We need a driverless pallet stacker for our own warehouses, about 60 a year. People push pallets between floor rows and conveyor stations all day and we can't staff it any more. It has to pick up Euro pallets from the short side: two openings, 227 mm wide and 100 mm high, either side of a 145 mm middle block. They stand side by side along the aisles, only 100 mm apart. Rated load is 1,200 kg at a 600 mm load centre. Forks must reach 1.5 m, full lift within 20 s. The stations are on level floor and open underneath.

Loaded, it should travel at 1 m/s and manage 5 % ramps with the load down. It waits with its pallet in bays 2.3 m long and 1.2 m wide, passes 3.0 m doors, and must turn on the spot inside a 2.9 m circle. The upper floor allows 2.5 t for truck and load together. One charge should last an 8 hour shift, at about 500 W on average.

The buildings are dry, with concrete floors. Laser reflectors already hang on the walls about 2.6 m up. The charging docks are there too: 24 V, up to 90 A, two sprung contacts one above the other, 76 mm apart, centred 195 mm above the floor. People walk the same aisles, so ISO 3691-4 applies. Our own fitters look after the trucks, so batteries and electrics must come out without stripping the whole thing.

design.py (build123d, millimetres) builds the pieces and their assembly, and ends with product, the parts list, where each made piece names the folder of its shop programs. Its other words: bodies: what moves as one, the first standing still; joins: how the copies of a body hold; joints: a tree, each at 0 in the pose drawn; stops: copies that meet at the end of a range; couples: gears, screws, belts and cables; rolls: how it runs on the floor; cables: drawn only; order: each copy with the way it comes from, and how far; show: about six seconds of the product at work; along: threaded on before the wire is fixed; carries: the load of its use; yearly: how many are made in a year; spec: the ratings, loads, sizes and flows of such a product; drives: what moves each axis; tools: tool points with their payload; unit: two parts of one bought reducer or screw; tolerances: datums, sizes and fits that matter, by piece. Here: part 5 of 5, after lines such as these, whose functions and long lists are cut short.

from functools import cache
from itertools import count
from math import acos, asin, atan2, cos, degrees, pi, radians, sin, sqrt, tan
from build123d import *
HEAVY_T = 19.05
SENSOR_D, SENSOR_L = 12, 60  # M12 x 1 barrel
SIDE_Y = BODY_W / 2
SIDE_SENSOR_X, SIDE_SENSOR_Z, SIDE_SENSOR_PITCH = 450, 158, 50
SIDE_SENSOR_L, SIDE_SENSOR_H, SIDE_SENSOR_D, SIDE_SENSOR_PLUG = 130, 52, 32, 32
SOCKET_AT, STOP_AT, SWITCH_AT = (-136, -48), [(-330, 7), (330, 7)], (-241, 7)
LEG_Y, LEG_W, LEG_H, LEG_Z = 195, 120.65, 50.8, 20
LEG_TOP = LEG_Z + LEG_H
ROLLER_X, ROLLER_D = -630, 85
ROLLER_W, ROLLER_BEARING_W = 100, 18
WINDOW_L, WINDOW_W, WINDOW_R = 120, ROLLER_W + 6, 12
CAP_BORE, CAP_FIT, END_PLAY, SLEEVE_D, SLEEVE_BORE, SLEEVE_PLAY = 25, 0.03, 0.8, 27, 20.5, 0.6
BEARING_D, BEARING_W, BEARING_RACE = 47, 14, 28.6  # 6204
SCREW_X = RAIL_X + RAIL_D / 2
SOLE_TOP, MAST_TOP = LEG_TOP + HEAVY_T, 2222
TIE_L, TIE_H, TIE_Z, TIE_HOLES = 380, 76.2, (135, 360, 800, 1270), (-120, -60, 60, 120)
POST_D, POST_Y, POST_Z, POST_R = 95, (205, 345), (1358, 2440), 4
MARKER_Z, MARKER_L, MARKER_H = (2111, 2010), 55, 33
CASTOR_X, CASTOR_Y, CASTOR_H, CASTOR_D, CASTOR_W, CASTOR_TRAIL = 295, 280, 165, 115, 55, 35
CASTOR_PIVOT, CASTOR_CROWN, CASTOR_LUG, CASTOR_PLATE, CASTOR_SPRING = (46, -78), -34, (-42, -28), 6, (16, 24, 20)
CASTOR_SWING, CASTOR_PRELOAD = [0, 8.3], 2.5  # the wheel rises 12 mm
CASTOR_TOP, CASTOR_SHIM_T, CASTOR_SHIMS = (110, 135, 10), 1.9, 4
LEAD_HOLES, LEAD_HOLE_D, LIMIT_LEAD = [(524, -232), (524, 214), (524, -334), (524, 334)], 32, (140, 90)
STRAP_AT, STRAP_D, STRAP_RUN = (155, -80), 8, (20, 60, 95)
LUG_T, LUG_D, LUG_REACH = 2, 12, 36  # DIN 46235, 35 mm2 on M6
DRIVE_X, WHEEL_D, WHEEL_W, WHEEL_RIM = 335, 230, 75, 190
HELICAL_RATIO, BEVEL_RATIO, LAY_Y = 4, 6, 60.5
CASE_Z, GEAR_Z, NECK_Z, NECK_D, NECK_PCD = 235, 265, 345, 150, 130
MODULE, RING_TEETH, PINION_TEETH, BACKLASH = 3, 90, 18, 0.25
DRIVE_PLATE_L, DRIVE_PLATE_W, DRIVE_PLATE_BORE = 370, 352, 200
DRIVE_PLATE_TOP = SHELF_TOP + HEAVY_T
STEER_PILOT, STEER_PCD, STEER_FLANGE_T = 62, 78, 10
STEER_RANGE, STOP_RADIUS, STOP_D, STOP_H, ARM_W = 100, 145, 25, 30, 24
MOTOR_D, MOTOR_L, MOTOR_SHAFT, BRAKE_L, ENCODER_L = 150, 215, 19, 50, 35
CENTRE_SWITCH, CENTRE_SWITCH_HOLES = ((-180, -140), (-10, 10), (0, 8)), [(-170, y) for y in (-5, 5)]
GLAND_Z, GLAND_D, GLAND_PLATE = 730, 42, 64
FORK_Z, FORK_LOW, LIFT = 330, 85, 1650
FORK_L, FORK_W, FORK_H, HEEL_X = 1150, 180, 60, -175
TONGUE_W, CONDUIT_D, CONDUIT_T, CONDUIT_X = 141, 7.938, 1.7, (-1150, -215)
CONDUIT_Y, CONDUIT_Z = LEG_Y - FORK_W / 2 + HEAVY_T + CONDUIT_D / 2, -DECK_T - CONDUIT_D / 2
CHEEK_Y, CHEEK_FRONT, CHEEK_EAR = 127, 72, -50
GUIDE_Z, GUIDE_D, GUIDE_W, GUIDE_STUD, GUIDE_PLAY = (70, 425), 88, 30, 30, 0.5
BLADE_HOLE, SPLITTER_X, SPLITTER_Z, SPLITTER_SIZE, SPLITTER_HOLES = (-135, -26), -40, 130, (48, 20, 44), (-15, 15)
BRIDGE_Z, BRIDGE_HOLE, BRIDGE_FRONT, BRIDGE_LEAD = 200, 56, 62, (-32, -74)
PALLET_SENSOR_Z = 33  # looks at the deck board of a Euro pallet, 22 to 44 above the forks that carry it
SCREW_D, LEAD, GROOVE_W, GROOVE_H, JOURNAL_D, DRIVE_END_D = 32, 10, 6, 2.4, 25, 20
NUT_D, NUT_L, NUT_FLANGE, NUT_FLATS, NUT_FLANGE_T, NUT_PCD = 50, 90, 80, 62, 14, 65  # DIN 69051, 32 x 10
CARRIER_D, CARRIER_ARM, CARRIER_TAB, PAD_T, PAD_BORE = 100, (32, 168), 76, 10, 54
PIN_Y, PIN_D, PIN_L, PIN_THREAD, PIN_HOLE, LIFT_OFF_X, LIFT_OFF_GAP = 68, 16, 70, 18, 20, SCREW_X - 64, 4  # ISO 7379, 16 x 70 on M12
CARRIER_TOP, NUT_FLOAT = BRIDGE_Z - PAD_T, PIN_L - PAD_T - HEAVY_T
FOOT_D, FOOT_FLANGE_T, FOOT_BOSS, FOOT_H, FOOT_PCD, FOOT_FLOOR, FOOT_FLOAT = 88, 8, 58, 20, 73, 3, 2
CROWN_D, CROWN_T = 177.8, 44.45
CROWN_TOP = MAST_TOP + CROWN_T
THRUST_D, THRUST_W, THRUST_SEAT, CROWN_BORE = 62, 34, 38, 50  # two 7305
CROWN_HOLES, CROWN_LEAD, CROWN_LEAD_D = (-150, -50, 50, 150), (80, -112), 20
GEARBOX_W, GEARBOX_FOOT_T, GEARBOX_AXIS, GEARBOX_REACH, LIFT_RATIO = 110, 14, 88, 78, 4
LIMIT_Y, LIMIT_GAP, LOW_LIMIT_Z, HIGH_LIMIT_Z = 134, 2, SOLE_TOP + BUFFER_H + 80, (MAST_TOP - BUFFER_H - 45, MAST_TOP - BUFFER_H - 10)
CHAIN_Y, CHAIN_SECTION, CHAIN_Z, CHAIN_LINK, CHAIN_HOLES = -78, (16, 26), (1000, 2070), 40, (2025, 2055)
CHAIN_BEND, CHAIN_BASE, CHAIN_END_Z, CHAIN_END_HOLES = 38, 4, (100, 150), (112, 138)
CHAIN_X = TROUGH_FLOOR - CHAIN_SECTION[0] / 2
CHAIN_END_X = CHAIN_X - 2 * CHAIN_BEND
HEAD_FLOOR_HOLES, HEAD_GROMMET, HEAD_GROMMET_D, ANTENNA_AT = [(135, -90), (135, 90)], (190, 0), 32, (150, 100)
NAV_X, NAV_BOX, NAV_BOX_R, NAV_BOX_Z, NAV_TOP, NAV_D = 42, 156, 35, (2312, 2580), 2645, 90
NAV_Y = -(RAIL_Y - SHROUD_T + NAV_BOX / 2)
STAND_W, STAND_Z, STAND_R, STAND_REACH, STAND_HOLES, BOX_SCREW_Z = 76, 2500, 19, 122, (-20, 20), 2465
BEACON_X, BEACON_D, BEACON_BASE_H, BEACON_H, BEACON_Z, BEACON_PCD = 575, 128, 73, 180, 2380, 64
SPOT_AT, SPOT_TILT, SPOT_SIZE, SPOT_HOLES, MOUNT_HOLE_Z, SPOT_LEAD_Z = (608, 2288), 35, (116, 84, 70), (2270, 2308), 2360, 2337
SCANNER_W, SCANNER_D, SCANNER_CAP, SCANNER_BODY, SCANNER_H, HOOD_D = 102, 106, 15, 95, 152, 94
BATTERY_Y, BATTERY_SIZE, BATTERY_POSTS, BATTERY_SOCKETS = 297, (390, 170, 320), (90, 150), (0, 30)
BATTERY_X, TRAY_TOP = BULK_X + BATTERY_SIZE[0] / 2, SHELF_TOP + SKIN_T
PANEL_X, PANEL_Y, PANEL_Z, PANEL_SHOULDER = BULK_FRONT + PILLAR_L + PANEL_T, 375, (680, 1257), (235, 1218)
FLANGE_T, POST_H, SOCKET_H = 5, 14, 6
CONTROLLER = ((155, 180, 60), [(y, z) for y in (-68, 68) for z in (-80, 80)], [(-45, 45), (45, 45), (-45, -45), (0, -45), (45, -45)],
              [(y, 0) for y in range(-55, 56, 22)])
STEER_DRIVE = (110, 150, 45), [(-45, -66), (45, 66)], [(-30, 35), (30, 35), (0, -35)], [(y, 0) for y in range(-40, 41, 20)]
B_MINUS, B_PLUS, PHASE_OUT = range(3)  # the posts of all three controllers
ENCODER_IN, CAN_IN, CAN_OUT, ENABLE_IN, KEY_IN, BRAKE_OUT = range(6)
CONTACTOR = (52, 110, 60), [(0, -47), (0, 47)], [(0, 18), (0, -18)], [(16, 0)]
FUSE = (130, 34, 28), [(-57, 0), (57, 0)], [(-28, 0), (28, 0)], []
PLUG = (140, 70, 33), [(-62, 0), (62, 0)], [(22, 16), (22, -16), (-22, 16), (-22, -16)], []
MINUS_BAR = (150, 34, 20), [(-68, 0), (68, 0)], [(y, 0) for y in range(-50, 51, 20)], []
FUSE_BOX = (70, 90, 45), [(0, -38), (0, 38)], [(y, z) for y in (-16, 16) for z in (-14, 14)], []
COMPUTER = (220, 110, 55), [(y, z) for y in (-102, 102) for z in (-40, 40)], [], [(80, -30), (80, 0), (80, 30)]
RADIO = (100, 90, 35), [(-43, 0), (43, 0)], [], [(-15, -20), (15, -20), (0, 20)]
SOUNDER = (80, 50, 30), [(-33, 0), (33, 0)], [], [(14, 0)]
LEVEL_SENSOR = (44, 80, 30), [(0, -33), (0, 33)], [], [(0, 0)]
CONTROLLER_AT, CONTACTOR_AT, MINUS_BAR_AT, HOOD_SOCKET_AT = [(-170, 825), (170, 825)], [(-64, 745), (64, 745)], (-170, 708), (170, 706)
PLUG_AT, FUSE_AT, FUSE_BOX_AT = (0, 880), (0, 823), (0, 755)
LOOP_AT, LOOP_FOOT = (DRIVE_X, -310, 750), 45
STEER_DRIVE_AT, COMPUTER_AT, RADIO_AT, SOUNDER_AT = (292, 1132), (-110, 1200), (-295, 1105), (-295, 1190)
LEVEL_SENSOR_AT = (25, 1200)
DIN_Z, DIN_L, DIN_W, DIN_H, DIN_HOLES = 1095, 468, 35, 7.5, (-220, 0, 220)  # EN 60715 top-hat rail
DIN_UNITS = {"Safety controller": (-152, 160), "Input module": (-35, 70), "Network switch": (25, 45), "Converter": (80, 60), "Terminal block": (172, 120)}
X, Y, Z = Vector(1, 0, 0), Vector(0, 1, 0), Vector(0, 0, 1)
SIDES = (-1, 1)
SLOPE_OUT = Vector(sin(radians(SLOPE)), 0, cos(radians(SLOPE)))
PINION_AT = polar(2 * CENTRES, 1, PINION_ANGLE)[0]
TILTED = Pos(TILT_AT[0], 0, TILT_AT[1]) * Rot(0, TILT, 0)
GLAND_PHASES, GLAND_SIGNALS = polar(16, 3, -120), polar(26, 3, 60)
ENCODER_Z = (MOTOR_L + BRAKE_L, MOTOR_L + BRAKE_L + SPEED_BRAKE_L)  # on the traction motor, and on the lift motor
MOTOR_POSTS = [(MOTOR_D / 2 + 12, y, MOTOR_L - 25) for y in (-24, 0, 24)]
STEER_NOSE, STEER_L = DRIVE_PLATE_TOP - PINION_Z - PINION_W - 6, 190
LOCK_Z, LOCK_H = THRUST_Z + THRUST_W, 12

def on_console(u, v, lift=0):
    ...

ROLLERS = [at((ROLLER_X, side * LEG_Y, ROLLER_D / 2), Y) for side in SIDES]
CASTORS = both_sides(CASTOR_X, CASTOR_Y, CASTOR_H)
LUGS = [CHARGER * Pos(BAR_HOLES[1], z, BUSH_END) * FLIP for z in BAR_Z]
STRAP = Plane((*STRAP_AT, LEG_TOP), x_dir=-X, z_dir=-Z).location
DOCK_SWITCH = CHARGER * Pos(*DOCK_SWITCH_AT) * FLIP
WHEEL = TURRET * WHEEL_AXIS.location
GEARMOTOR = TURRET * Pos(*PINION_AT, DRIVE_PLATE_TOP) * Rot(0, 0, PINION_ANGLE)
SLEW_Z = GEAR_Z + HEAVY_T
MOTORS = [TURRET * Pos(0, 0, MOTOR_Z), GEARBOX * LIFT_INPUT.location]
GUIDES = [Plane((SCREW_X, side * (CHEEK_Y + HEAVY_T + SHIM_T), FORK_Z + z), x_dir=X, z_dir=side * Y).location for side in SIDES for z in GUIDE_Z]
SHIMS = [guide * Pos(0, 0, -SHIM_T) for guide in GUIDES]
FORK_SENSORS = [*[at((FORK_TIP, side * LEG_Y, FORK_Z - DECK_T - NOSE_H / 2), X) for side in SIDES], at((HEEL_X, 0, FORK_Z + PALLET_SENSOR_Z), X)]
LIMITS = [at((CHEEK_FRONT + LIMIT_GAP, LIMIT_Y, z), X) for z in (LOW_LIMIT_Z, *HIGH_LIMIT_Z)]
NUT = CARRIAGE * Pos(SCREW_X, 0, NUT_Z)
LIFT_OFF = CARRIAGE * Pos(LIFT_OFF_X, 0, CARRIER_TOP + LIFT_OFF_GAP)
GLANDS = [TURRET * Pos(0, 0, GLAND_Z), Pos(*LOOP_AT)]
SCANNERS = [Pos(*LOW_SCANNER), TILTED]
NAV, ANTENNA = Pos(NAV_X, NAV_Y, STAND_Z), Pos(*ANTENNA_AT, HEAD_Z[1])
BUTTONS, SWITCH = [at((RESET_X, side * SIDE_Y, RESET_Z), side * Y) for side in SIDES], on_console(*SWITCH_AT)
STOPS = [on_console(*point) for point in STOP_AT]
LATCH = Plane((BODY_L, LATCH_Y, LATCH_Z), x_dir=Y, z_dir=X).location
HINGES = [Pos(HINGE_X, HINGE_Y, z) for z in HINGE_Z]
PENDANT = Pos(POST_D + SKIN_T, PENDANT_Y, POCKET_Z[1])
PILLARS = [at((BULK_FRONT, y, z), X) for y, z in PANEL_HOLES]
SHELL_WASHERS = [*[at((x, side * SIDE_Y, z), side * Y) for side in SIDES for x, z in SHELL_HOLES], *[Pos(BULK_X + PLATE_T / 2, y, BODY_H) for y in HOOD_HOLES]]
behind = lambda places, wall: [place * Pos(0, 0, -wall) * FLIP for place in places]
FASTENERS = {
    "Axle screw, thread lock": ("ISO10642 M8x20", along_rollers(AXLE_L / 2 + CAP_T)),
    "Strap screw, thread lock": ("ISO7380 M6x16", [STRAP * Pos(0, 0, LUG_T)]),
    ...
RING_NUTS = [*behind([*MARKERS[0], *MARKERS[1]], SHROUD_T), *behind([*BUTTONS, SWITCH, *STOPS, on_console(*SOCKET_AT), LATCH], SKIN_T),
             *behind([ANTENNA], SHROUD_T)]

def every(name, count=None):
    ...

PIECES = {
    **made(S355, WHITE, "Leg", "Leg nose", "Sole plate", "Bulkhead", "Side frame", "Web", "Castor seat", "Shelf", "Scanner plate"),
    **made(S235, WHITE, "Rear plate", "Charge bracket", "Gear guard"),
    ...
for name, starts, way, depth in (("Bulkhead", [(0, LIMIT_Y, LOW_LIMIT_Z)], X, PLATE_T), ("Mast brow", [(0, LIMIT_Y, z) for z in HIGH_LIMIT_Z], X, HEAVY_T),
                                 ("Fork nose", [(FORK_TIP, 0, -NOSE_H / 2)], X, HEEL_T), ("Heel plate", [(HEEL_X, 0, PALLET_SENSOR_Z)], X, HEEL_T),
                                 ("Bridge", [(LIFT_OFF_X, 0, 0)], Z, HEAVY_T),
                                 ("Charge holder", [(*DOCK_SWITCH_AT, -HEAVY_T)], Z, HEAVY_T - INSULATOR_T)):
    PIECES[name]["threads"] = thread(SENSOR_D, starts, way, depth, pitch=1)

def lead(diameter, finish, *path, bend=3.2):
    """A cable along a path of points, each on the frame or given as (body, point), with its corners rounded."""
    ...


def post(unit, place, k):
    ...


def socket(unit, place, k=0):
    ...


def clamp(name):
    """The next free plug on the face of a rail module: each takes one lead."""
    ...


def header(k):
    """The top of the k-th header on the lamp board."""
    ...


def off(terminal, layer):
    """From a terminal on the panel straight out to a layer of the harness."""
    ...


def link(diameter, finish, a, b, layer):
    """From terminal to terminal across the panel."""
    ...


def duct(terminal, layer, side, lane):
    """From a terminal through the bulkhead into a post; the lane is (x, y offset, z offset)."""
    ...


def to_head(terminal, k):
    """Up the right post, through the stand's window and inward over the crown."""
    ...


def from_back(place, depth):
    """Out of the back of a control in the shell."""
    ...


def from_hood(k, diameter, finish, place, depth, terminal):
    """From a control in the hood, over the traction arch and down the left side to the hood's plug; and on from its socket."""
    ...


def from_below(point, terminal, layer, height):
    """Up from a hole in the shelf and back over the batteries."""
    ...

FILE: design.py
def fork_tip(side):
    """From the splitter through the inner blade, and along the fork in its conduit."""
    y, z, low = side * CONDUIT_Y, FORK_Z + BLADE_HOLE[1], FORK_Z + CONDUIT_Z
    x, high = SPLITTER_X + 14 * side, FORK_Z + SPLITTER_Z
    tip = FORK_SENSORS[side > 0] * Pos(0, 0, SENSOR_L + 8)
    path = [(x, SPLITTER_SIZE[1] - CHEEK_Y, high), (x, 60 * side - 10, high) if side < 0 else (x, -55, high), (BLADE_HOLE[0], -62 + 8 * side, high),
            (BLADE_HOLE[0], -62 + 8 * side, z),
            (BLADE_HOLE[0], y + 2 * side, z), (CONDUIT_X[1] + 20, y, low), (CONDUIT_X[0] - 15, y, low), (tip * Pos(0, 0, 30)).position,
            tip.position]
    return lead(4, GREY, *[("carriage", point) for point in path])


RED, DARK, ORANGE, GREY, GREEN, YELLOW, PURPLE = (f"{colour} rubber" for colour in ("red", "black", "orange", "grey", "green", "yellow", "purple"))
SIGNAL_X, PLUS_X, MINUS_X, PHASE_X = PANEL_X + 98, PANEL_X + 114, PANEL_X + 130, PANEL_X + 148
ARCH_Z, OVER_ARCH, HOOD_X, HOOD_Z = 955, 1010, PANEL_X + 190, 1080
TRACTION, HOIST = CONTROLLER_AT
MAIN, CHARGING = CONTACTOR_AT
RIGHT_MINUS, RIGHT_PLUS, LEFT_MINUS, LEFT_PLUS = [(BATTERY_X + x, side * BATTERY_Y, TRAY_TOP + BATTERY_SIZE[2] + POST_H) for side in SIDES for x in BATTERY_POSTS]
BATTERY_BUS = [(BATTERY_X + x, side * BATTERY_Y, TRAY_TOP + BATTERY_SIZE[2] + SOCKET_H) for side in SIDES for x in BATTERY_SOCKETS]
DRIVERS = [(CONTROLLER, TRACTION), (STEER_DRIVE, STEER_DRIVE_AT), (CONTROLLER, HOIST)]
SAFETY, INPUTS, NETWORK, TERMINALS = "Safety controller", "Input module", "Network switch", "Terminal block"
above = lambda point, height: (*point[:2], height)
on_motor = lambda k, x, y, z: (MOTORS[k] * Pos(x, y, z)).position
MOTOR_PLUGS = [[(-74, 0, MOTOR_L + 33), *[(-42, side * 9, z + ENCODER_L / 2) for side in SIDES]] for z in ENCODER_Z]  # brake, encoder, its safe channel
LUG_ENDS = [(lug * Pos(LUG_REACH, 0, LUG_D / 2)).position for lug in LUGS]
SHAFT_Z = CROWN_TOP + GEARBOX_AXIS


def motor_inputs(place):
    """Where the leads of a motor's brake, its encoder and the encoder's safe channel end."""
    return socket(CONTROLLER, place, BRAKE_OUT), socket(CONTROLLER, place, ENCODER_IN), clamp(SAFETY)


def traction_loop(diameter, finish, start, spot, terminal, layer):
    """From the motor through the turret's gland, in a free arch to the fixed gland, and under that to the panel; layer is (x, z) of this last run."""
    (u, v), (x, z) = spot, layer
    near, far = (GLANDS[0] * Pos(u, v)).position, (GLANDS[1] * Pos(u, -v)).position
    turret = lead(diameter, finish, *[("turret", point) for point in (*start, (*tuple(start[-1])[:2], GLAND_Z - 42), (near.X, near.Y, GLAND_Z - 42), near + Z * 10)])
    crown = ["frame", [round(near.X, 2), LOOP_AT[1] / 2, round(ARCH_Z + v, 2)], [0, -1, 0]]
    fixed = lead(diameter, finish, far + Z * 10, (far.X, far.Y, z), (x, terminal[1], z), *off(terminal, x)[::-1])
    return {**turret, "through": [*turret["through"], crown, *fixed["through"]]}


def to_carriage(diameter, finish, terminal, k, y, *end):
    """Down through the crown and the energy chain's fixed run, and on from its moving end."""
    x, top = CHAIN_X - 3, FORK_Z + CHAIN_END_Z[1] + 22
    way, drop = to_head(terminal, k), (CROWN_LEAD[0], CROWN_LEAD[1] + y)
    return [lead(diameter, finish, *way, (*drop, way[-1][2]), (*drop, MAST_TOP - 30), (x, CHAIN_Y + y, CHAIN_Z[1] + 30), (x, CHAIN_Y + y, CHAIN_Z[0])),
            lead(diameter, finish, *[("carriage", point) for point in ((CHAIN_END_X + 3, CHAIN_Y + y, FORK_Z + CHAIN_END_Z[0]),
                                                                       (CHAIN_END_X + 3, CHAIN_Y + y, top), (BRIDGE_LEAD[0], CHAIN_Y + y, top), *end)])]


# Rails
#   25.6 V power, from both batteries in series through the 200 A fuse, the 350 A plug and the main contactor, on 35 mm2: traction controller
#     (80 A, 220 peak) and lift controller (115 A, 230 peak for under a second). All returns meet on the minus bar.
#   25.6 V steering, from the main contactor through a 30 A fuse, on 6 mm2: steering controller (11 A, 25 peak).
#   25.6 V charge, 90 A on 35 mm2: copper bars, bushes, lugs, charging contactor, 200 A fuse. The safety controller closes that contactor only while
#     the truck stands and the dock switch finds the dock's coded magnet; it opens it, and checks its mirror contact, before the truck moves off.
#     The batteries report charge and temperature, and charging ends at 90 %, so they always take the 5 Wh that lowering gives back.
#     A flat pack is charged, or a spare one connected, at the battery plug.
#   25.6 V key, 1 A, through a 10 A fuse and the power switch: it keeps the three controllers awake, and precharges them before the contactor closes.
#   24 V logic, 5 A, from the same switch through the converter and the fused terminal block: computer, radio, network switch, touch panel,
#     navigation scanner, side sensors, safety controller, input module, lamp board. The frame carries no current.
# Drivers and inputs
#   Each motor, with its brake and encoder, hangs on its own controller. One CAN line runs from the computer through the input module, the three
#     controllers and both batteries.
#   The safety controller reads the safe channel of all three encoders, the centre switch, the three limit switches, the lift-off and dock switches,
#     the pendant's enabling and mode switches, stop and reset buttons, the level sensor and both safety scanners. It picks the scanners' fields by speed and steering
#     angle; the computer asks for the docking field over Ethernet. It holds travel to 0.3 m/s forks first, when docking, on the pendant,
#     while the lift runs and with the forks over 200 mm.
#   No scanner watches the flanks, so from wheel speed and steering angle it also holds the rate of turn to 13 degrees a second: the wheel runs at
#     0.22 m/s when it stands across, no part of the body swings out faster than 0.3 m/s, and a laden truck feels 0.27 m/s2 sideways at most.
#   The level sensor switches beyond 1 degree. With the forks over 200 mm the safety controller then stops travel and lifting, and lets the forks
#     only come down. With them up the truck starts and stops at 0.1 m/s2, which the sensor reads as 0.6 degrees.
#   A scanner, a limit or the lift-off switch makes it stop the drives and take their enables; the brakes then close by their springs. A stop button
#     also drops the main contactor.
#   Fork sensors, the pendant's keys and, through the terminal block, the side sensors go to the input module, which also works the lamp
#     board. The lift controller weighs the load by its current, and refuses more than the rating.
#   Navigation scanner, scanner data, touch panel and radio go to the network switch. The lamp board drives beacon, spot, markers and sounder.
#   Stop buttons, power switch, touch panel and pendant socket sit in the hood, and share its one plug.
CABLES = [
    # Battery and charging
    lead(10, RED, RIGHT_PLUS, above(RIGHT_PLUS, 705), (490, -150, 705), (490, 120, 705), above(LEFT_MINUS, 705), LEFT_MINUS),
    lead(10, DARK, RIGHT_MINUS, above(RIGHT_MINUS, 686), (MINUS_X, -258, 686), (MINUS_X, -258, 965), (MINUS_X, 22, 965),
         *off(post(PLUG, PLUG_AT, 0), MINUS_X)[::-1]),
    lead(10, RED, LEFT_PLUS, above(LEFT_PLUS, 823), (PHASE_X + 14, 120, 823), *off(post(FUSE, FUSE_AT, 1), MINUS_X)[::-1]),
    link(10, RED, post(FUSE, FUSE_AT, 0), post(PLUG, PLUG_AT, 1), PLUS_X),
    link(10, RED, post(PLUG, PLUG_AT, 3), post(CONTACTOR, MAIN, 0), PLUS_X),
    link(10, RED, post(CONTACTOR, MAIN, 0), post(CONTACTOR, CHARGING, 0), PLUS_X),
    link(10, DARK, post(MINUS_BAR, MINUS_BAR_AT, 3), post(PLUG, PLUG_AT, 2), MINUS_X),
    lead(10, RED, LUG_ENDS[1], (riser := (LUG_ENDS[1].X, 208, LUG_ENDS[1].Z)), above(riser, 745), (PLUS_X, 140, 745),
         *off(post(CONTACTOR, CHARGING, 1), PLUS_X)[::-1]),
    lead(10, DARK, LUG_ENDS[0], (riser := (LUG_ENDS[0].X, 222, LUG_ENDS[0].Z)), above(riser, 980), (MINUS_X, 140, 980),
         (MINUS_X, (bar := post(MINUS_BAR, MINUS_BAR_AT, 2))[1], 980), *off(bar, MINUS_X)[::-1]),
    lead(4, YELLOW, (start := (DOCK_SWITCH * Pos(0, 0, SENSOR_L + 8)).position), (480, start.Y, start.Z), (480, LEAD_HOLES[1][1], 265),
         (*(riser := (LEAD_HOLES[1][0] - 8, LEAD_HOLES[1][1])), 275), *from_below(riser, clamp(SAFETY), SIGNAL_X, OVER_ARCH)),
    # Controllers
    *[lead(10, RED, *off(post(CONTACTOR, MAIN, 1), PLUS_X), (PLUS_X, -98, 790), *way, *off(post(CONTROLLER, place, B_PLUS), PLUS_X)[::-1])
      for place, way in ((TRACTION, []), (HOIST, [(PLUS_X, -98, 940), (PLUS_X, post(CONTROLLER, HOIST, B_PLUS)[1], 940)]))],
    *[link(10, DARK, post(MINUS_BAR, MINUS_BAR_AT, k), post(CONTROLLER, place, B_MINUS), MINUS_X) for k, place in zip((1, 4), CONTROLLER_AT)],
    link(6, RED, post(CONTACTOR, MAIN, 1), post(FUSE_BOX, FUSE_BOX_AT, 0), SIGNAL_X),
    link(6, RED, post(FUSE_BOX, FUSE_BOX_AT, 1), post(STEER_DRIVE, STEER_DRIVE_AT, B_PLUS), SIGNAL_X),
    link(6, DARK, post(MINUS_BAR, MINUS_BAR_AT, 5), post(STEER_DRIVE, STEER_DRIVE_AT, B_MINUS), SIGNAL_X),
    # Traction: the arch between the two glands, 0.6 m long at a radius of 150, takes the steering's twist at 170 degrees a metre.
    # It has its room to itself: every other lead passes behind it or over it.
    *[traction_loop(10, ORANGE, [on_motor(0, x, y, z + POST_H)], spot, post(CONTROLLER, TRACTION, PHASE_OUT + k), (PHASE_X, 702))
      for k, ((x, y, z), spot) in enumerate(zip(MOTOR_POSTS, GLAND_PHASES))],
    *[traction_loop(5, GREY, [on_motor(0, x, y, z), on_motor(0, x - 18, y, z)], spot, terminal, (PLUS_X, 718))
      for (x, y, z), spot, terminal in zip(MOTOR_PLUGS[0], GLAND_SIGNALS, motor_inputs(TRACTION))],
    # Steering
    lead(8, ORANGE, (GEARMOTOR * Pos(46, 0, STEER_L - 25)).position, (turn := (GEARMOTOR * Pos(76, 0, STEER_L - 25)).position),
         *from_below((turn.X, turn.Y), post(STEER_DRIVE, STEER_DRIVE_AT, PHASE_OUT), MINUS_X, 1000)),
    *[lead(5, GREY, (top := (GEARMOTOR * Pos(0, side * 9, STEER_L + 40)).position), *from_below((top.X, top.Y), terminal, SIGNAL_X, 1000))
      for side, terminal in zip(SIDES, (socket(STEER_DRIVE, STEER_DRIVE_AT, ENCODER_IN), clamp(SAFETY)))],
    lead(4, YELLOW, (start := Vector(DRIVE_X + CENTRE_SWITCH[0][0] + 4, CENTRE_SWITCH[1][1], DRIVE_PLATE_TOP + 4)), start + Y * 95,
         *from_below((start.X, start.Y + 95), clamp(SAFETY), SIGNAL_X, 660)),
    # Lift: phases up the left post, brake and encoder up the right one
    *[lead(10, ORANGE, *(way := duct(post(CONTROLLER, HOIST, PHASE_OUT + k), PHASE_X, 1, (30 + 18 * k, 15 * k - 15, -14))), (way[-1][0], way[-1][1], SHAFT_Z + y),
           (way[-1][0], 128, SHAFT_Z + y),
           on_motor(1, 128, y, z + POST_H / 2), on_motor(1, x + 4, y, z + POST_H / 2)) for k, (x, y, z) in enumerate(MOTOR_POSTS)],
    *[lead(5, GREY, *(way := to_head(terminal, 6 + k)), (200, way[-1][1], way[-1][2]), on_motor(1, -100, y, z - 45), on_motor(1, x - 22, y, z), on_motor(1, x, y, z))
      for k, ((x, y, z), terminal) in enumerate(zip(MOTOR_PLUGS[1], motor_inputs(HOIST)))],
    # Key and logic supply
    link(5, RED, post(CONTACTOR, MAIN, 0), post(FUSE_BOX, FUSE_BOX_AT, 2), SIGNAL_X),
    link(5, DARK, post(MINUS_BAR, MINUS_BAR_AT, 0), clamp("Converter"), SIGNAL_X),
    *from_hood(0, 4, RED, SWITCH * Pos(-5, 0, 0), 32, post(FUSE_BOX, FUSE_BOX_AT, 3)), *from_hood(1, 4, RED, SWITCH * Pos(5, 0, 0), 32, clamp(TERMINALS)),
    *[link(4, RED, clamp(TERMINALS), terminal, SIGNAL_X) for terminal in (clamp("Converter"), *[socket(*driver, KEY_IN) for driver in DRIVERS])],
    *[link(5, GREY, clamp(TERMINALS), terminal, SIGNAL_X + 6 * (k % 2)) for k, terminal in enumerate((
        clamp("Converter"), socket(COMPUTER, COMPUTER_AT), socket(RADIO, RADIO_AT), clamp(NETWORK), clamp(SAFETY), clamp(INPUTS), header(0)))],
    # Buses, enables and coils
    *[link(4, PURPLE, a, b, SIGNAL_X - 6) for a, b in zip(
        (socket(COMPUTER, COMPUTER_AT, 1), clamp(INPUTS), *[socket(*driver, CAN_OUT) for driver in DRIVERS[:2]]),
        (clamp(INPUTS), *[socket(*driver, CAN_IN) for driver in DRIVERS]))],
    lead(4, PURPLE, BATTERY_BUS[2], above(BATTERY_BUS[2], 795), socket(CONTROLLER, HOIST, CAN_OUT)),
    lead(4, PURPLE, BATTERY_BUS[3], above(BATTERY_BUS[3], 690), (505, 170, 690), (505, -170, 690), above(BATTERY_BUS[1], 690), BATTERY_BUS[1]),
    *[link(4, YELLOW, clamp(SAFETY), terminal, SIGNAL_X)
      for terminal in (*[socket(CONTACTOR, place) for place in CONTACTOR_AT], *[socket(*driver, ENABLE_IN) for driver in DRIVERS])],
    link(5, GREY, clamp(INPUTS), header(1), SIGNAL_X), link(4, GREY, header(8), socket(SOUNDER, SOUNDER_AT), SIGNAL_X),
    *[link(5, GREEN, clamp(NETWORK), terminal, SIGNAL_X) for terminal in (socket(COMPUTER, COMPUTER_AT, 2), socket(RADIO, RADIO_AT, 1), clamp(SAFETY))],
    # Console
    *from_hood(2, 5, YELLOW, STOPS[0], 45, clamp(SAFETY)), *from_hood(3, 5, YELLOW, STOPS[1], 45, clamp(SAFETY)),
    *from_hood(4, 6, GREEN, on_console(0, 0), 40, clamp(NETWORK)), *from_hood(5, 5, GREY, on_console(60, 0), 40, clamp(TERMINALS)),
    *from_hood(6, 5, GREY, on_console(*SOCKET_AT) * Pos(5, 0, 0), 22, clamp(INPUTS)),
    *from_hood(7, 5, YELLOW, on_console(*SOCKET_AT) * Pos(-5, 0, 0), 22, clamp(SAFETY)),
    *[lead(4, GREY, *from_back(button, 32), *off(clamp(SAFETY), SIGNAL_X + 8)[::-1]) for button in BUTTONS],
    lead(13, DARK, (PENDANT * Pos(20, 0, -92)).position, (PENDANT * Pos(20, 0, -200)).position, on_console(-235, 190, 16).position,
         on_console(-190, -20, 10).position,
         on_console(-186, -70, 12).position, bend=16),
    lead(6, DARK, *[on_console(*point).position for point in ((-186, -70, 12), (-184, -100, 14), (-165, -95, 70), (*SOCKET_AT, 72), (*SOCKET_AT, 36))]),
    # Head
    *[lead(d, colour, *(way := duct(terminal, SIGNAL_X, -1, (NAV_X + 30, 2 * y, 24))), (*way[-1][:2], POST_Z[1] - 80), (NAV_X, NAV_Y + y, POST_Z[1]),
           (NAV_X, NAV_Y + y, STAND_Z)) for d, colour, y, terminal in ((6, GREEN, -3, clamp(NETWORK)), (5, GREY, 4, clamp(TERMINALS)))],
    *[lead(6, DARK, *(way := to_head(terminal, k)), (178, way[-1][1], way[-1][2]), (178, -100, MAST_TOP + 30), (HEAD_GROMMET[0], y, MAST_TOP + 30),
           (HEAD_GROMMET[0], y, MAST_TOP - 8),
           (TILTED * Pos(-SCANNER_D / 2 - 10, y, -SCANNER_CAP / 2)).position)
           for k, (terminal, y) in enumerate(((clamp(SAFETY), -8), (clamp(NETWORK), 8)))],
    *[lead(4, DARK, *(way := to_head(clamp(SAFETY), k)), (200, way[-1][1], way[-1][2]), (200, -100, MAST_TOP + 42), (HEAD_GROMMET[0] - 8, y, MAST_TOP + 42),
           (HEAD_GROMMET[0] - 8, y, (end := (limit * Pos(0, 0, SENSOR_L + 8)).position).Z), (HEAD_GROMMET[0] - 8, LIMIT_Y, end.Z), end)
      for k, y, limit in zip((2, 9), (-2, 2), LIMITS[1:])],

    *[lead(4, DARK, *(way := to_head(header(2 + k), 4 + k)), (250, way[-1][1], way[-1][2]), (400, -75, 2295), (464, -45, SPOT_LEAD_Z - 15),
           (464, y, SPOT_LEAD_Z), *end)
      for k, (y, end) in enumerate(((-3, [(BEACON_X - BEACON_PCD / 2, -3, SPOT_LEAD_Z), (BEACON_X - BEACON_PCD / 2, -3, BEACON_Z)]),
                                    (3, [(556, 3, SPOT_LEAD_Z)])))],
    *[lead(4, GREY, *(way := duct(header(4 + 2 * k + (side > 0)), SIGNAL_X, side, (POST_D / 2, side * (18 + 8 * k), 14))), (*way[-1][:2], z),
           (POST_D / 2, side * (POST_Y[1] - 14), z))
      for side in SIDES for k, z in enumerate(MARKER_Z)],
    lead(5, DARK, *(way := duct(socket(RADIO, RADIO_AT, 2), SIGNAL_X, 1, (82, 0, 26))), (*way[-1][:2], SHAFT_Z + 45), (way[-1][0], ANTENNA_AT[1], SHAFT_Z + 45),
         (*ANTENNA_AT, SHAFT_Z + 45), (ANTENNA * Pos(0, 0, -18)).position),
    # Carriage: the chain's bight carries both leads
    *to_carriage(6, DARK, clamp(INPUTS), 3, -3, (SPLITTER_X, 10 - CHEEK_Y, FORK_Z + CHAIN_END_Z[1] + 22),
                 (SPLITTER_X, 10 - CHEEK_Y, FORK_Z + SPLITTER_Z + SPLITTER_SIZE[2] / 2)),
    *to_carriage(4, YELLOW, clamp(SAFETY), 10, 4, (*BRIDGE_LEAD, FORK_Z + BRIDGE_Z + 90), (LIFT_OFF_X, 0, FORK_Z + BRIDGE_Z + 90),
                 (LIFT_OFF * Pos(0, 0, SENSOR_L + 8)).position),
    {"d": 12, "finish": "black plastic", "through": [["frame", [CHAIN_X, CHAIN_Y, CHAIN_Z[0]], [0, 0, -1]],
                                                     ["carriage", [CHAIN_END_X, CHAIN_Y, FORK_Z + CHAIN_END_Z[0]], [-0.45, 0, 0.9]]]},
    *[fork_tip(side) for side in SIDES],
    lead(4, GREY, *[("carriage", point) for point in ((SPLITTER_X, SPLITTER_SIZE[1] - CHEEK_Y, FORK_Z + SPLITTER_Z), (SPLITTER_X, -35, FORK_Z + SPLITTER_Z),
                                                      (SPLITTER_X, 0, FORK_Z + SPLITTER_Z - 35), (SPLITTER_X, 0, FORK_Z + PALLET_SENSOR_Z),
                                                      (FORK_SENSORS[2] * Pos(0, 0, SENSOR_L + 8)).position)]),
    # Under the shelf
    *[lead(6, colour, (start := (SCANNERS[0] * Pos(-SCANNER_D / 2 - 10, y, -SCANNER_CAP / 2)).position), (420, start.Y, start.Z), (420, start.Y, 262 + y),
           (420, -250, 262 + y),
           (LEAD_HOLES[0][0], -250, 262 + y), (*(riser := (LEAD_HOLES[0][0], LEAD_HOLES[0][1] + y / 2)), 285), *from_below(riser, terminal, SIGNAL_X, OVER_ARCH))
      for y, colour, terminal in ((-8, YELLOW, clamp(SAFETY)), (8, GREEN, clamp(NETWORK)))],
    *[lead(5, GREY, (SIDE_SENSOR_X, side * (SIDE_Y - SIDE_SENSOR_PLUG), SIDE_SENSOR_Z), (SIDE_SENSOR_X, riser[1], SIDE_SENSOR_Z), (*riser, SIDE_SENSOR_Z),
           *from_below(riser, clamp(TERMINALS), SIGNAL_X, OVER_ARCH))
      for side, riser in zip(SIDES, LEAD_HOLES[2:])],
    lead(4, YELLOW, (start := (LIMITS[0] * Pos(0, 0, SENSOR_L + 8)).position), (160, start.Y, start.Z), (160, start.Y, 225), (*LIMIT_LEAD, 270),
         *from_below(LIMIT_LEAD, clamp(SAFETY), SIGNAL_X, 660)),
    # Every tread insulates, so an earthing strap trails on the floor and leads static charge away
    lead(STRAP_D, DARK, *[(STRAP * Pos(LUG_REACH + run, 0, drop)).position
                          for run, drop in zip((0, *STRAP_RUN), [LUG_D / 2] * 2 + [LEG_TOP - STRAP_D / 2] * 2)]),
    # Level sensor
    link(4, YELLOW, socket(LEVEL_SENSOR, LEVEL_SENSOR_AT), clamp(SAFETY), SIGNAL_X),
]


def pairs(kind, these, those):
    return [[a, b, kind] for a, b in zip(these, those)]


def to_all(kind, one, others):
    return [[one, other, kind] for other in others]


def twice(names):
    return [name for name in names for _ in SIDES]


def put(names, way=Z, travel=100):
    return {"put": [names] if isinstance(names, str) else names, "from": [round(v, 6) for v in way], "travel": travel}


def group(name, first, *steps):
    return {"group": name, "steps": [{"put": [first] if isinstance(first, str) else first}, *steps]}


def fit(name, only=None, places=None, travel=None):
    """Steps that put fasteners in along their own axes, those of one direction together."""
    places = places or FASTENERS[name][1]
    if not travel:
        standard = FASTENERS[name][0]
        travel = int(standard.split("x")[1]) + 5 if standard.startswith(("ISO4762", "ISO7380", "ISO10642")) else 30
    ways = {}
    for k, place in enumerate(places):
        if only is None or k + 1 in only:
            ways.setdefault(tuple(round(v, 6) for v in Plane(place).z_dir), []).append(f"{name}-{k + 1}")
    return [put(names, way, travel) for way, names in ways.items()]


def numbers(name, *which):
    return [f"{name}-{k}" for k in which]


LEGS, FRAMES, WEBS, SEATS, RAILS = (every(name, 2) for name in ("Leg", "Side frame", "Web", "Castor seat", "Rail"))
DECKS, BLADES, CHEEKS, SHELL_SIDES = every("Fork deck", 2), every("Fork blade", 4), every("Cheek", 2), every("Shell side", 2)
TIES, POCKETS = every("Mast tie", len(TIE_Z)), every("Pendant pocket", 2)
TRACTION_GEARBOX = ["Traction gearbox case-1", "Traction gearbox hub-1", "Traction gearbox lay shaft-1", "Traction gearbox input-1"]
TRACTION_MOTOR = ["Traction motor stator-1", "Traction motor rotor-1", "Traction brake-1", "Traction encoder-1"]
LIFT_MOTOR = ["Lift motor stator-1", "Lift motor rotor-1", "Lift brake-1", "Speed brake drum-1", "Speed brake shoes-1", "Lift encoder-1"]
scanner = lambda k: [f"Safety scanner-{k}", f"Safety scanner plug-{k}", f"Safety scanner window-{k}"]
bearing = lambda name, k: [f"{name} bearing inner-{k}", f"{name} bearing outer-{k}"]
ring_nuts = lambda *which: fit("Ring nut", which, RING_NUTS, 50)
HANDS = {"right": 1, "left": 2}
GUIDE_NAMES = [f"{height} {hand} guide roller" for hand in HANDS for height in ("lower", "upper")]

BODIES = {
    "frame": LEGS,
    **{f"{hand} load roller": [f"Load roller-{k}", *numbers("Roller bearing outer", 2 * k - 1, 2 * k)] for hand, k in HANDS.items()},
    **{f"{hand} castor": [f"Castor fork-{k}", f"Castor spring-{k}"] for hand, k in HANDS.items()},
    **{f"{hand} castor arm": [f"Castor arm-{k}"] for hand, k in HANDS.items()},
    **{f"{hand} castor wheel": [f"Castor wheel-{k}"] for hand, k in HANDS.items()},
    "turret": ["Traction gearbox case-1", "Ring gear-1", "Slewing bearing inner-1", "Motor adaptor-1", "Traction motor stator-1", "Traction brake-1",
               "Traction encoder-1", *every("Turret screw"), *every("Adaptor screw"), *every("Traction motor screw"), "Lead guide-1",
               "Lead gland-1", *every("Lead guide screw")],
    "drive wheel": ["Traction gearbox hub-1", "Drive wheel core-1", "Drive wheel tyre-1", *every("Wheel nut")],
    "lay shaft": ["Traction gearbox lay shaft-1"],
    "traction rotor": ["Traction gearbox input-1", "Traction motor rotor-1"],
    "steering pinion": ["Steering shaft-1", "Pinion-1", "Pinion washer-1", "Pinion screw, thread lock-1"],
    "nut": ["Ball nut-1", "Safety nut-1", "Nut carrier-1", "Nut pad-1", *every("Ball nut screw"), *every("Nut pin", 2)],
    "carriage": ["Carriage face-1", "Carriage cap-1", *every("Carriage end", 2), *CHEEKS, "Bridge-1", "Lift-off switch-1", "Lift-off switch nut-1",
                 *every("Guide stud", 4), *every("Guide washer", 4), *every("Guide nut"), *DECKS, *BLADES, *every("Fork nose", 2), "Heel plate-1",
                 "Fork back-1", *every("Fork bolt"), *every("Fork sensor", 3), *every("Fork sensor nut"), "Sensor splitter-1", *every("Splitter screw"),
                 *every("Guide shim", 4), *every("Conduit", 2), "Chain bracket-1", "Chain end-1", *every("Chain end screw")],
    **{name: [roller] for name, roller in zip(GUIDE_NAMES, every("Guide roller", 4))},
    "lift screw": ["Ball screw-1", "Foot bearing inner-1", "Thrust bearing inner-1", "Lock nut-1", "Lift gearbox quill-1"],
    "lift rotor": ["Lift gearbox input-1", "Lift motor rotor-1", "Speed brake shoes-1"],
    "door": ["Door-1", *every("Hinge leaf", 2), "Latch housing-1", "Ring nut-11"],
    "latch": ["Latch spindle-1", "Latch tongue-1"],
}

# Frames are MAG-welded; covers are TIG-welded and ground flush. The fork noses are welded through to the blades; beads aren't drawn
JOINS = [
    *pairs("weld", LEGS, every("Leg nose", 2)), *to_all("weld", "Sole plate-1", [*LEGS, "Bulkhead-1", *WEBS, *FRAMES]),
    *to_all("weld", "Bulkhead-1", [*WEBS, *FRAMES, "Shelf-1"]),
    *pairs("weld", every("Rear plate", 2) * 2, [*FRAMES, *LEGS]),
    *pairs("weld", SEATS * 2, [*WEBS, *FRAMES]),
    *to_all("weld", "Shelf-1", [*WEBS, *FRAMES, "Charge bracket-1", "Scanner plate-1"]),
    *[[rail, tie, "weld"] for rail in RAILS for tie in (*TIES, "Mast brow-1")],
    *pairs("weld", RAILS, every("Rail foot", 2)), *to_all("weld", "Gear guard-1", WEBS),
    *pairs("weld", RAILS * 2, [*every("Post strip", 2), *every("Post rest", 2)]),
    *pairs("weld", twice(DECKS), BLADES), *pairs("weld", DECKS * 2, [*every("Fork nose", 2), *every("Conduit", 2)]),
    *pairs("weld", twice(every("Fork nose", 2)), BLADES),
    *to_all("weld", "Fork back-1", [*BLADES, *DECKS]), *to_all("weld", "Heel plate-1", [*BLADES, *DECKS]),
    *to_all("weld", "Carriage face-1", [*CHEEKS, "Bridge-1", *every("Carriage end", 2), "Carriage cap-1"]),
    *to_all("weld", "Bridge-1", CHEEKS), *to_all("weld", "Carriage cap-1", every("Carriage end", 2)), ["Cheek-1", "Chain bracket-1", "weld"],
    *to_all("weld", "Shell front-1", [*SHELL_SIDES, "Door stop-1", *every("Hinge post", 2)]),
    *to_all("weld", "Hood ledge-1", [*SHELL_SIDES, "Shell front-1"]), ["Hood-1", "Console frame-1", "weld"],
    *to_all("weld", "Door-1", every("Hinge leaf", 2)),
    *to_all("weld", "Head wall-1", ["Head lid-1", "Head floor-1"]),
    *pairs("weld", ["Right post-1", "Left post-1"], every("Post back", 2)), *to_all("weld", "Post cap-1", ["Left post-1", "Post back-2"]),
    ["Scanner box-1", "Scanner box lid-1", "weld"], *to_all("weld", "Pendant plate-1", POCKETS),
    *pairs("press", twice(every("Load roller", 2)), every("Roller bearing outer", 4)),
    *to_all("press", "Ball screw-1", ["Foot bearing inner-1", "Thrust bearing inner-1"]),
    *pairs("press", ["Head back-1", "Head back-1", "Beacon bracket-1"], every("Head nut")),
    *to_all("press", "Right post-1", every("Clinch nut")), *to_all("press", "Console plate-1", every("Console stud")),
    *to_all("press", "Hood-1", every("Hood stud")), *to_all("press", "Panel-1", every("Standoff")),
    *pairs("press", ["Lead guide-1", "Lead bracket-1"], every("Lead gland", 2)),
    *pairs("press", ["Drive plate-1", "Sole plate-1"], every("Port plug", 2)),
    *to_all("clamp", "Mounting rail-1", [f"{name}-1" for name in DIN_UNITS]),
    *pairs("glue", every("Flap", 2), every("Reflector", 2)), ["Nut carrier-1", "Nut pad-1", "glue"],
    ["Touch panel-1", "Touch panel glass-1", "glue"],
    *to_all("rests", "Pendant-1", POCKETS),
]


def hinge(name, on, point, axis, **more):
    return {"name": name, "type": "hinge", "on": on, "moves": name, "at": list(point), "axis": list(axis), **more}


LIFT_RANGE = [FORK_LOW - FORK_Z, FORK_LOW + LIFT - FORK_Z]
JOINTS = [
    {**hinge("steering", "frame", (DRIVE_X, 0, SLEW_Z), Z, range=[-STEER_RANGE, STEER_RANGE]), "moves": "turret"},
    hinge("drive wheel", "turret", WHEEL.position, Y),
    hinge("lay shaft", "turret", (DRIVE_X, LAY_Y, CASE_Z), Z),
    hinge("traction rotor", "turret", MOTORS[0].position, Z),
    hinge("steering pinion", "frame", GEARMOTOR.position, Z),
    {"name": "lift", "type": "slide", "on": "frame", "moves": "nut", "at": list(NUT.position), "axis": [0, 0, 1], "range": LIFT_RANGE},
    {"name": "lift-off", "type": "slide", "on": "nut", "moves": "carriage", "at": [SCREW_X, 0, FORK_Z + BRIDGE_Z], "axis": [0, 0, 1], "range": [0, NUT_FLOAT],
     "holds_by": "load"},
    hinge("lift screw", "frame", (SCREW_X, 0, LOCK_Z), Z),
    hinge("lift rotor", "frame", MOTORS[1].position, X),
    *[hinge(name, "carriage", guide.position, Y) for name, guide in zip(GUIDE_NAMES, GUIDES)],
    *[hinge(f"{hand} load roller", "frame", roller.position, Y) for hand, roller in zip(HANDS, ROLLERS)],
    *[hinge(f"{hand} castor", "frame", castor.position, Z) for hand, castor in zip(HANDS, CASTORS)],
    *[hinge(f"{hand} castor arm", f"{hand} castor", (castor * Pos(CASTOR_PIVOT[0], 0, CASTOR_PIVOT[1])).position, Y, range=CASTOR_SWING,
            holds_by=[f"Castor spring-{k}", f"Castor arm-{k}"]) for (hand, k), castor in zip(HANDS.items(), CASTORS)],
    *[hinge(f"{hand} castor wheel", f"{hand} castor arm", (CASTOR_X - CASTOR_TRAIL, castor.position.Y, CASTOR_D / 2), Y) for hand, castor in zip(HANDS, CASTORS)],
    hinge("door", "frame", HINGES[0].position, Z, range=[0, 90], after={"latch": 90}, holds_by=["Latch tongue-1", "Door stop-1"]),
    hinge("latch", "door", LATCH.position, X, range=[0, 90], holds_by=["Latch tongue-1", "Door stop-1"]),
]

ORDER = [
    # Chassis weldment
    {"put": LEGS}, put(every("Leg nose", 2), -X, 20), put("Sole plate-1"), put("Bulkhead-1"), put(WEBS), put(FRAMES[0], -Y),
    put(FRAMES[1], Y), put(every("Rear plate", 2), -X),
    put(SEATS, X, 320), put("Gear guard-1"), put("Shelf-1", X, 450), put(["Charge bracket-1", "Scanner plate-1"], -Z, 50),
    # Load rollers, low scanner, castors, earthing strap and charging plate
    *[step for hand, k in HANDS.items() for step in (
        group(f"{hand} roller", f"Load roller-{k}", put(bearing("Roller", 2 * k - 1), -Y, 20), put(f"Roller sleeve-{k}", Y, ROLLER_W),
              put(bearing("Roller", 2 * k), Y, 20)),
        put(f"@{hand} roller"), put(f"Roller axle-{k}", SIDES[k - 1] * Y, 130))],
    *fit("Axle cap", places=FASTENERS["Axle screw, thread lock"][1], travel=20), *fit("Axle screw, thread lock"),
    put(scanner(1), X, 130), *fit("Low scanner screw, thread lock"),
    *[put(numbers("Castor shim", k, k + CASTOR_SHIMS), -Z, 170) for k in range(CASTOR_SHIMS, 0, -1)],
    *[put([f"Castor plate-{k}", f"Castor fork-{k}", f"Castor arm-{k}", f"Castor spring-{k}", f"Castor wheel-{k}"], -Z, 170) for k in HANDS.values()],
    *fit("Castor screw, thread lock"), put("Earthing strap lug-1", -Z, 20), *fit("Strap screw, thread lock"),
    group("charging plate", "Charge holder-1", put("Charge insulator-1", X, 20), put(every("Charge bar", 2), X, 20), put(every("Charge bush", 4), -X, 30),
          *fit("Bar screw"), put(every("Cable lug", 2), -X, 20), *fit("Bar nut"), put("Dock switch-1", -X, 40), *fit("Dock switch nut", travel=60)),
    put("@charging plate", X, 80), *fit("Charge plate screw, thread lock"),
    # Mast: its feet pass through the battery hatches, and it is lowered, bolted to the bulkhead, shimmed and screwed down
    group("mast", RAILS, put(every("Rail foot", 2), -Z), put([*TIES, "Mast brow-1"], X), put(["Post strip-1", "Post rest-1"], -Y),
          put(["Post strip-2", "Post rest-2"], Y), put("Chain trough-1", -X, 130), *fit("Trough screw", travel=40)),
    {"put": ["@mast"], "path": [[-4, 0, 0], [0, 0, 260], [-140, 0, 0]]}, *fit("Mast bolt", range(1, 5), travel=300), *fit("Mast bolt", range(5, 17), travel=450),
    *[put([f"Rear foot shim-{k}", f"Front foot shim-{k}"], -SIDES[k - 1] * Y, 100) for k in HANDS.values()], *fit("Rail foot screw, thread lock"),
    # Batteries, unplugged; later they are changed with the forks up
    put(every("Battery tray", 2), X, 520), *fit("Tray screw"), put(every("Battery", 2), -X, 520), *fit("Battery screw", travel=130),
    put(every("Battery hatch", 2), -X, 30), *fit("Hatch screw"),
    # Lift
    put(numbers("Lift buffer", 1, 2), Z, 30), put("Foot housing-1"), *fit("Foot screw"),
    group("forks", "Fork back-1", put(BLADES, -X), put(DECKS, Z, 380), put([*every("Fork nose", 2), *every("Conduit", 2)], -Z), put("Heel plate-1", -X),
          put(every("Fork sensor", 3), -X, 80), *fit("Fork sensor nut", travel=70)),
    group("carriage", "Carriage face-1", put(CHEEKS, X), put("Bridge-1", X, 150), put(every("Carriage end", 2), X), put("Carriage cap-1", -X, 70),
          put("Chain bracket-1", X, 90), put("Lift-off switch-1", Z, 40), *fit("Lift-off switch nut", travel=60), *fit("Guide shim", places=SHIMS, travel=20),
          *[put([f"Guide stud-{k + 1}", f"Guide roller-{k + 1}"], Plane(guide).z_dir, 60) for k, guide in enumerate(GUIDES)],
          *fit("Guide washer", places=behind(SHIMS, HEAVY_T), travel=40), *fit("Guide nut", travel=40),
          {"put": ["Sensor splitter-1"], "path": [[0, 60, 0], [0, 0, -220]]}, *fit("Splitter screw"),
          put("Chain end-1", X, 30), *fit("Chain end screw")),
    group("screw", ["Ball screw-1", "Ball nut-1", "Safety nut-1"], put(bearing("Foot", 1), -Z, 30), put("Nut carrier-1", Z, 1850), *fit("Ball nut screw"),
          put("Nut pad-1", Z, 1850)),
    put("@screw", Z, 30), put("@carriage", Z, 2100), put(every("Nut pin", 2), Z, 100), put("@forks", -X), *fit("Fork bolt", travel=130),
    group("crown", "Crown-1", put(numbers("Lift buffer", 3, 4), -Z, 30)), put("@crown", Z, 130), *fit("Crown bolt"), *fit("Crown screw"),
    # The thrust bearings are pressed on by their inner rings, with the screw's foot on an anvil that stands through the sole plate
    put(bearing("Thrust", 1)), put("Lock nut-1", Z, 70), put("Port plug-2", -Z, 20),
    put(["Lift gearbox case-1", "Lift gearbox quill-1", "Lift gearbox input-1"], Z, 80), *fit("Gearbox bolt"), put(LIFT_MOTOR, X, 70), *fit("Lift motor screw"),
    put(every("Limit switch", 3), X, 55), {"put": ["Limit switch nut-1"], "path": [[30, 0, 0], [0, -40, 0]]}, *fit("Limit switch nut", [2, 3], travel=100),
    put("Energy chain-1", -X, 130), *fit("Chain screw"),
    # Drive unit, built on the bench
    group("steering drive", ["Steering gearmotor-1", "Steering shaft-1", "Steering encoder-1"], put("Pinion-1", -Z, 35), put("Pinion washer-1", -Z, 20),
          *fit("Pinion screw, thread lock")),
    group("drive unit", TRACTION_GEARBOX, put(["Drive wheel core-1", "Drive wheel tyre-1"], -Y, 170), *fit("Wheel nut"),
          put("Ring gear-1"), put(["Slewing bearing inner-1", "Slewing bearing outer-1"]), *fit("Turret screw"),
          put("Drive plate-1"), *fit("Slewing ring screw"), put("Motor adaptor-1"), *fit("Adaptor screw"),
          put("@steering drive"), *fit("Gearmotor screw"), put("Port plug-1", Z, 30), put(every("Steering stop", 2), Z, 40),
          *fit("Stop screw"), put("Centre switch-1", -X, 50), *fit("Centre switch screw"), put(TRACTION_MOTOR), *fit("Traction motor screw"),
          put("Lead guide-1", X, 150), *fit("Lead guide screw"), put("Lead gland-1", Z, 30)),
    put("@drive unit", Z, 340), *fit("Drive plate bolt"), put(every("Prop pin", 2), Z, 60),
    # Electrics
    group("panel", "Panel-1", put(every("Standoff"), -X, 20), put("Mounting rail-1", X), *fit("Rail screw"), *[put(f"{name}-1", Y, DIN_L) for name in DIN_UNITS],
          put([*every("Motor controller", 2), "Steering controller-1", *every("Contactor", 2), "Main fuse-1", "Battery plug-1", "Vehicle computer-1",
               "Minus bar-1", "Branch fuses-1", "Radio-1", "Sounder-1", "Level sensor-1", "Lead bracket-1"], X), put(["Hood socket-1", "Hood plug-1"], X),
          *fit("Lead bracket screw"), put("Lead gland-2", Z, 30), *fit("Unit screw"), put("Lamp board-1", X), *fit("Board screw")),
    put(every("Duct grommet", 2), X, 30), *fit("Panel pillar", places=PILLARS, travel=20),
    {"put": ["@panel"], "path": [[40, 0, 0], [0, 0, 700]]}, *fit("Panel screw"),
    # Scanners, posts and head
    group("tilted scanner", scanner(2), put("Right tilt bracket-1", -Y), put("Left tilt bracket-1", Y), *fit("Tilt scanner screw, thread lock")),
    put("@tilted scanner", X), *fit("Tilt bracket screw, thread lock"),
    group("navigation", "Scanner stand-1", put("Stand grommet-1", -Y, 20), put(["Navigation scanner-1", "Navigation scanner window-1"]),
          *fit("Navigation scanner screw, thread lock")),
    put("@navigation", -Y), *fit("Stand screw, thread lock"),
    group("pendant holder", "Pendant plate-1", put(POCKETS, X)),
    group("right post", "Right post-1", put("Post back-1", -X), *fit("Clinch nut", travel=10), put(["Amber marker lamp-1", "Red marker lamp-1"], -Y, 30),
          *ring_nuts(1, 3),
          put("@pendant holder", X), *fit("Pendant screw")),
    group("left post", "Left post-1", put("Post back-2", -X), put("Post cap-1"), put(["Amber marker lamp-2", "Red marker lamp-2"], Y, 30), *ring_nuts(2, 4)),
    put("@right post", -Y, 220), put("@left post", Y, 220), *fit("Post screw"),
    group("head back", "Head back-1", *fit("Head nut", [1, 2], travel=10)), put("@head back", -X), *fit("Head back screw"),
    group("beacon", "Beacon bracket-1", *fit("Head nut", [3], travel=10), put([f"Beacon {part}-1" for part in ("foot", "base", "dome", "lamp")]),
          *fit("Beacon screw")),
    group("head", "Head wall-1", put("Head floor-1", -Z), put("Head lid-1"), put("@beacon", X), *fit("Lamp screw, thread lock", [1]),
          put(["Floor grommet-1", "Floor plug-1"], -Z, 20), put("Lamp grommet-1", -X, 20), put("Antenna-1", Z, 30), *ring_nuts(12),
          put(["Spot lamp-1", *every("Spot lens", 2)], -Z, 120), *fit("Lamp screw, thread lock", [2, 3])),
    put("@head", X, 500), *fit("Head screw, thread lock"),
    group("scanner box", "Scanner box-1", put("Scanner box lid-1")), put("@scanner box", Z, 350), *fit("Box screw"),
    # Shell, built aside; it goes on from the front 4 mm high, and is set down on the bulkhead. The hood is then plugged in through the door
    group("door", "Door-1", *[put([f"Hinge leaf-{k}", f"Hinge post-{k}"], -X) for k in (1, 2)]),
    group("console", "Console plate-1", put(every("Console stud"), SLOPE_OUT, 20), put(["Touch panel-1", "Touch panel glass-1"], SLOPE_OUT),
          *fit("Touch panel screw"), put("Pendant socket-1", SLOPE_OUT, 30), *ring_nuts(10)),
    group("hood", "Hood-1", put("Console frame-1", -SLOPE_OUT), put(every("Hood stud"), SLOPE_OUT, 25), put("@console", SLOPE_OUT), *fit("Console nut"),
          put("Power switch-1", SLOPE_OUT, 40), *[put([f"Emergency stop-{k}", f"Emergency stop button-{k}"], SLOPE_OUT, 50) for k in (1, 2)],
          *ring_nuts(7, 8, 9)),
    group("shell", "Shell front-1", put(SHELL_SIDES, -X), put("Hood ledge-1", SLOPE_OUT), put("@door", -X), put("Door stop-1", -X),
          put(["Latch housing-1", "Latch spindle-1"], X, 40), *ring_nuts(11), put("Latch tongue-1", -X, 30), *fit("Push button", places=BUTTONS, travel=40),
          *ring_nuts(5, 6), put("@hood", SLOPE_OUT), put(numbers("Shell washer", 7, 8), -SLOPE_OUT, 20), *fit("Hood nut")),
    {"put": ["@shell"], "path": [[0, 0, 4], [600, 0, 0]]}, put(every("Shell shim", 2), -X, 500), *fit("Shell washer", places=SHELL_WASHERS, travel=20),
    *fit("Shell screw"),
    put("Side sensor-1", -Y), put("Side sensor-2", Y), *fit("Side sensor screw"),
    *[step for hand, k in HANDS.items() for step in (
        group(f"{hand} flap", f"Flap-{k}", put(f"Flap bracket-{2 * k - 1}", -X), put([f"Flap bracket-{2 * k}", f"Reflector-{k}"], X),
              *fit("Flap screw", range(4 * k - 3, 4 * k + 1)), *fit("Flap nut", range(4 * k - 3, 4 * k + 1))),
        put(f"@{hand} flap", SIDES[k - 1] * Y))],
    *fit("Flap bracket screw"), put(["Pendant-1", "Pendant keypad-1"], Z, 110),
]

PAYLOAD, LOAD_CENTRE = 1200, 600


def seats(face, *bores):
    """Tolerances of a piece that seats on a face and has H7 bores, each given by its diameter and a point on its axis."""
    return {"general": "ISO 2768-mK", "datums": [list(face), list(bores[0][1])], "features": [{"at": list(point), "d": d, "size": "H7"} for d, point in bores]}


product = {
    "name": "Autonomous pallet stacker forklift",
    "yearly": 60,
    "pieces": PIECES,
    "bodies": BODIES,
    "joins": JOINS,
    "joints": JOINTS,
    "stops": [{"joint": "lift", "at": LIFT_RANGE[0], "between": ["Cheek-1", "Lift buffer-1"]},
              {"joint": "lift", "at": LIFT_RANGE[1], "between": ["Cheek-1", "Lift buffer-3"]},
              {"joint": "lift-off", "at": 0, "between": ["Bridge-1", "Nut pad-1"]},
              {"joint": "lift-off", "at": NUT_FLOAT, "between": ["Bridge-1", "Nut pin-1"]},
              *[{"joint": f"{hand} castor arm", "at": CASTOR_SWING[1], "between": [f"Castor arm-{k}", f"Castor fork-{k}"]} for hand, k in HANDS.items()],
              {"joint": "door", "at": 0, "between": ["Door-1", "Door stop-1"]}],
    "couples": [
        {"follows": "steering pinion", "drive": "steering", "ratio": -RING_TEETH / PINION_TEETH, "between": ["Pinion-1", "Ring gear-1"]},
        {"follows": "lay shaft", "drive": "drive wheel", "ratio": -BEVEL_RATIO, "between": ["Traction gearbox lay shaft-1", "Traction gearbox hub-1"],
         "unit": True},
        {"follows": "traction rotor", "drive": "lay shaft", "ratio": -HELICAL_RATIO, "between": ["Traction gearbox input-1", "Traction gearbox lay shaft-1"],
         "unit": True},
        {"follows": "lift screw", "drive": "lift", "ratio": -360 / LEAD, "between": ["Ball screw-1", "Ball nut-1"], "unit": True},
        {"follows": "lift rotor", "drive": "lift screw", "ratio": LIFT_RATIO, "between": ["Lift gearbox input-1", "Lift gearbox quill-1"], "unit": True},
    ],
    # Traction: 6.0 N m x 24 x 0.93, three times that at peak; 600 degrees a second laden, 750 empty by field weakening.
    # Steering: 0.64 N m x 60 x 5 x 0.81, twice that at peak.
    # Lift: 7.3 N m x 4 x 0.85 on a 10 mm lead, and 14 N m at peak. The screw doesn't lock itself: the brake holds the load three times over.
    "drives": [
        {"joint": "drive wheel", "by": TRACTION_MOTOR[:2], "rated": 133, "peak": 400, "speed": 750, "brake": True},
        {"joint": "steering", "by": ["Steering gearmotor-1", "Steering shaft-1"], "rated": 155, "peak": 310, "speed": 60},
        {"joint": "lift", "by": LIFT_MOTOR[:2], "rated": 15500, "peak": 30000, "speed": 120, "brake": True},
    ],
    "tools": [{"on": "Fork deck-1", "at": [HEEL_X - LOAD_CENTRE, 0, FORK_Z], "payload_kg": PAYLOAD}],
    "rolls": {"along": [1, 0, 0], "driven_by": "drive wheel", "wheels": [
        ["drive wheel", "Drive wheel tyre-1"], *[[f"{hand} load roller", f"Load roller-{k}"] for hand, k in HANDS.items()],
        *[[f"{hand} castor wheel", f"Castor wheel-{k}"] for hand, k in HANDS.items()]]},
    "carries": [{"on": DECKS, "newtons": round(PAYLOAD * 9.81)}],
    "tolerances": {
        "Crown": seats((SCREW_X, 100, 0), (THRUST_D, (SCREW_X, 0, CROWN_T - 10))),
        "Foot housing": seats((FOOT_BOSS / 2, 0, 0), (BEARING_D, (0, 0, FOOT_H - 5))),
        "Drive plate": seats((0, DRIVE_PLATE_W / 2 - 10, 0), (STEER_PILOT, (*PINION_AT, 10))),
        "Cheek": seats((0, HEAVY_T / 2, BRIDGE_Z), *[(GUIDE_STUD, (SCREW_X, 0, z)) for z in GUIDE_Z]),
        "Leg": seats((ROLLER_X + WINDOW_L, 0, LEG_H), (CAP_BORE, (ROLLER_X, LEG_W / 2 - 5, ROLLER_D / 2 - LEG_Z))),
        "Nut carrier": seats((CARRIER_D / 2 - 5, 0, 0), (NUT_D, (0, 0, HEAVY_T / 2))),
    },
    "cables": CABLES,
    "order": ORDER,
    "show": [{"move": {"lift": LIFT_RANGE[0]}, "seconds": 0.8}, {"move": {"drive wheel": -400}, "seconds": 1.2}, {"move": {"lift": 0}, "seconds": 0.7},
             {"move": {"drive wheel": 0}, "seconds": 1.2}, {"move": {"lift": LIFT_RANGE[1], "steering": 90}, "seconds": 2},
             {"move": {"lift": 0, "steering": 0}, "seconds": 1.6}],
    # With the forks at full height it tips sideways at 11 degrees empty, on a castor's stop, and at 4 (7 %) laden. It is rated for slopes of 5 %:
    # laden, the drive wheel keeps 4.4 kN, which holds it forks downhill on 8 % (friction 0.6), and stops it forks first from 0.3 m/s in 55 mm.
    "spec": {"grams": 1000000, "size": [1975, 1090, 2645], "volts": 24, "watts": 500, "run_hours": 8},
}
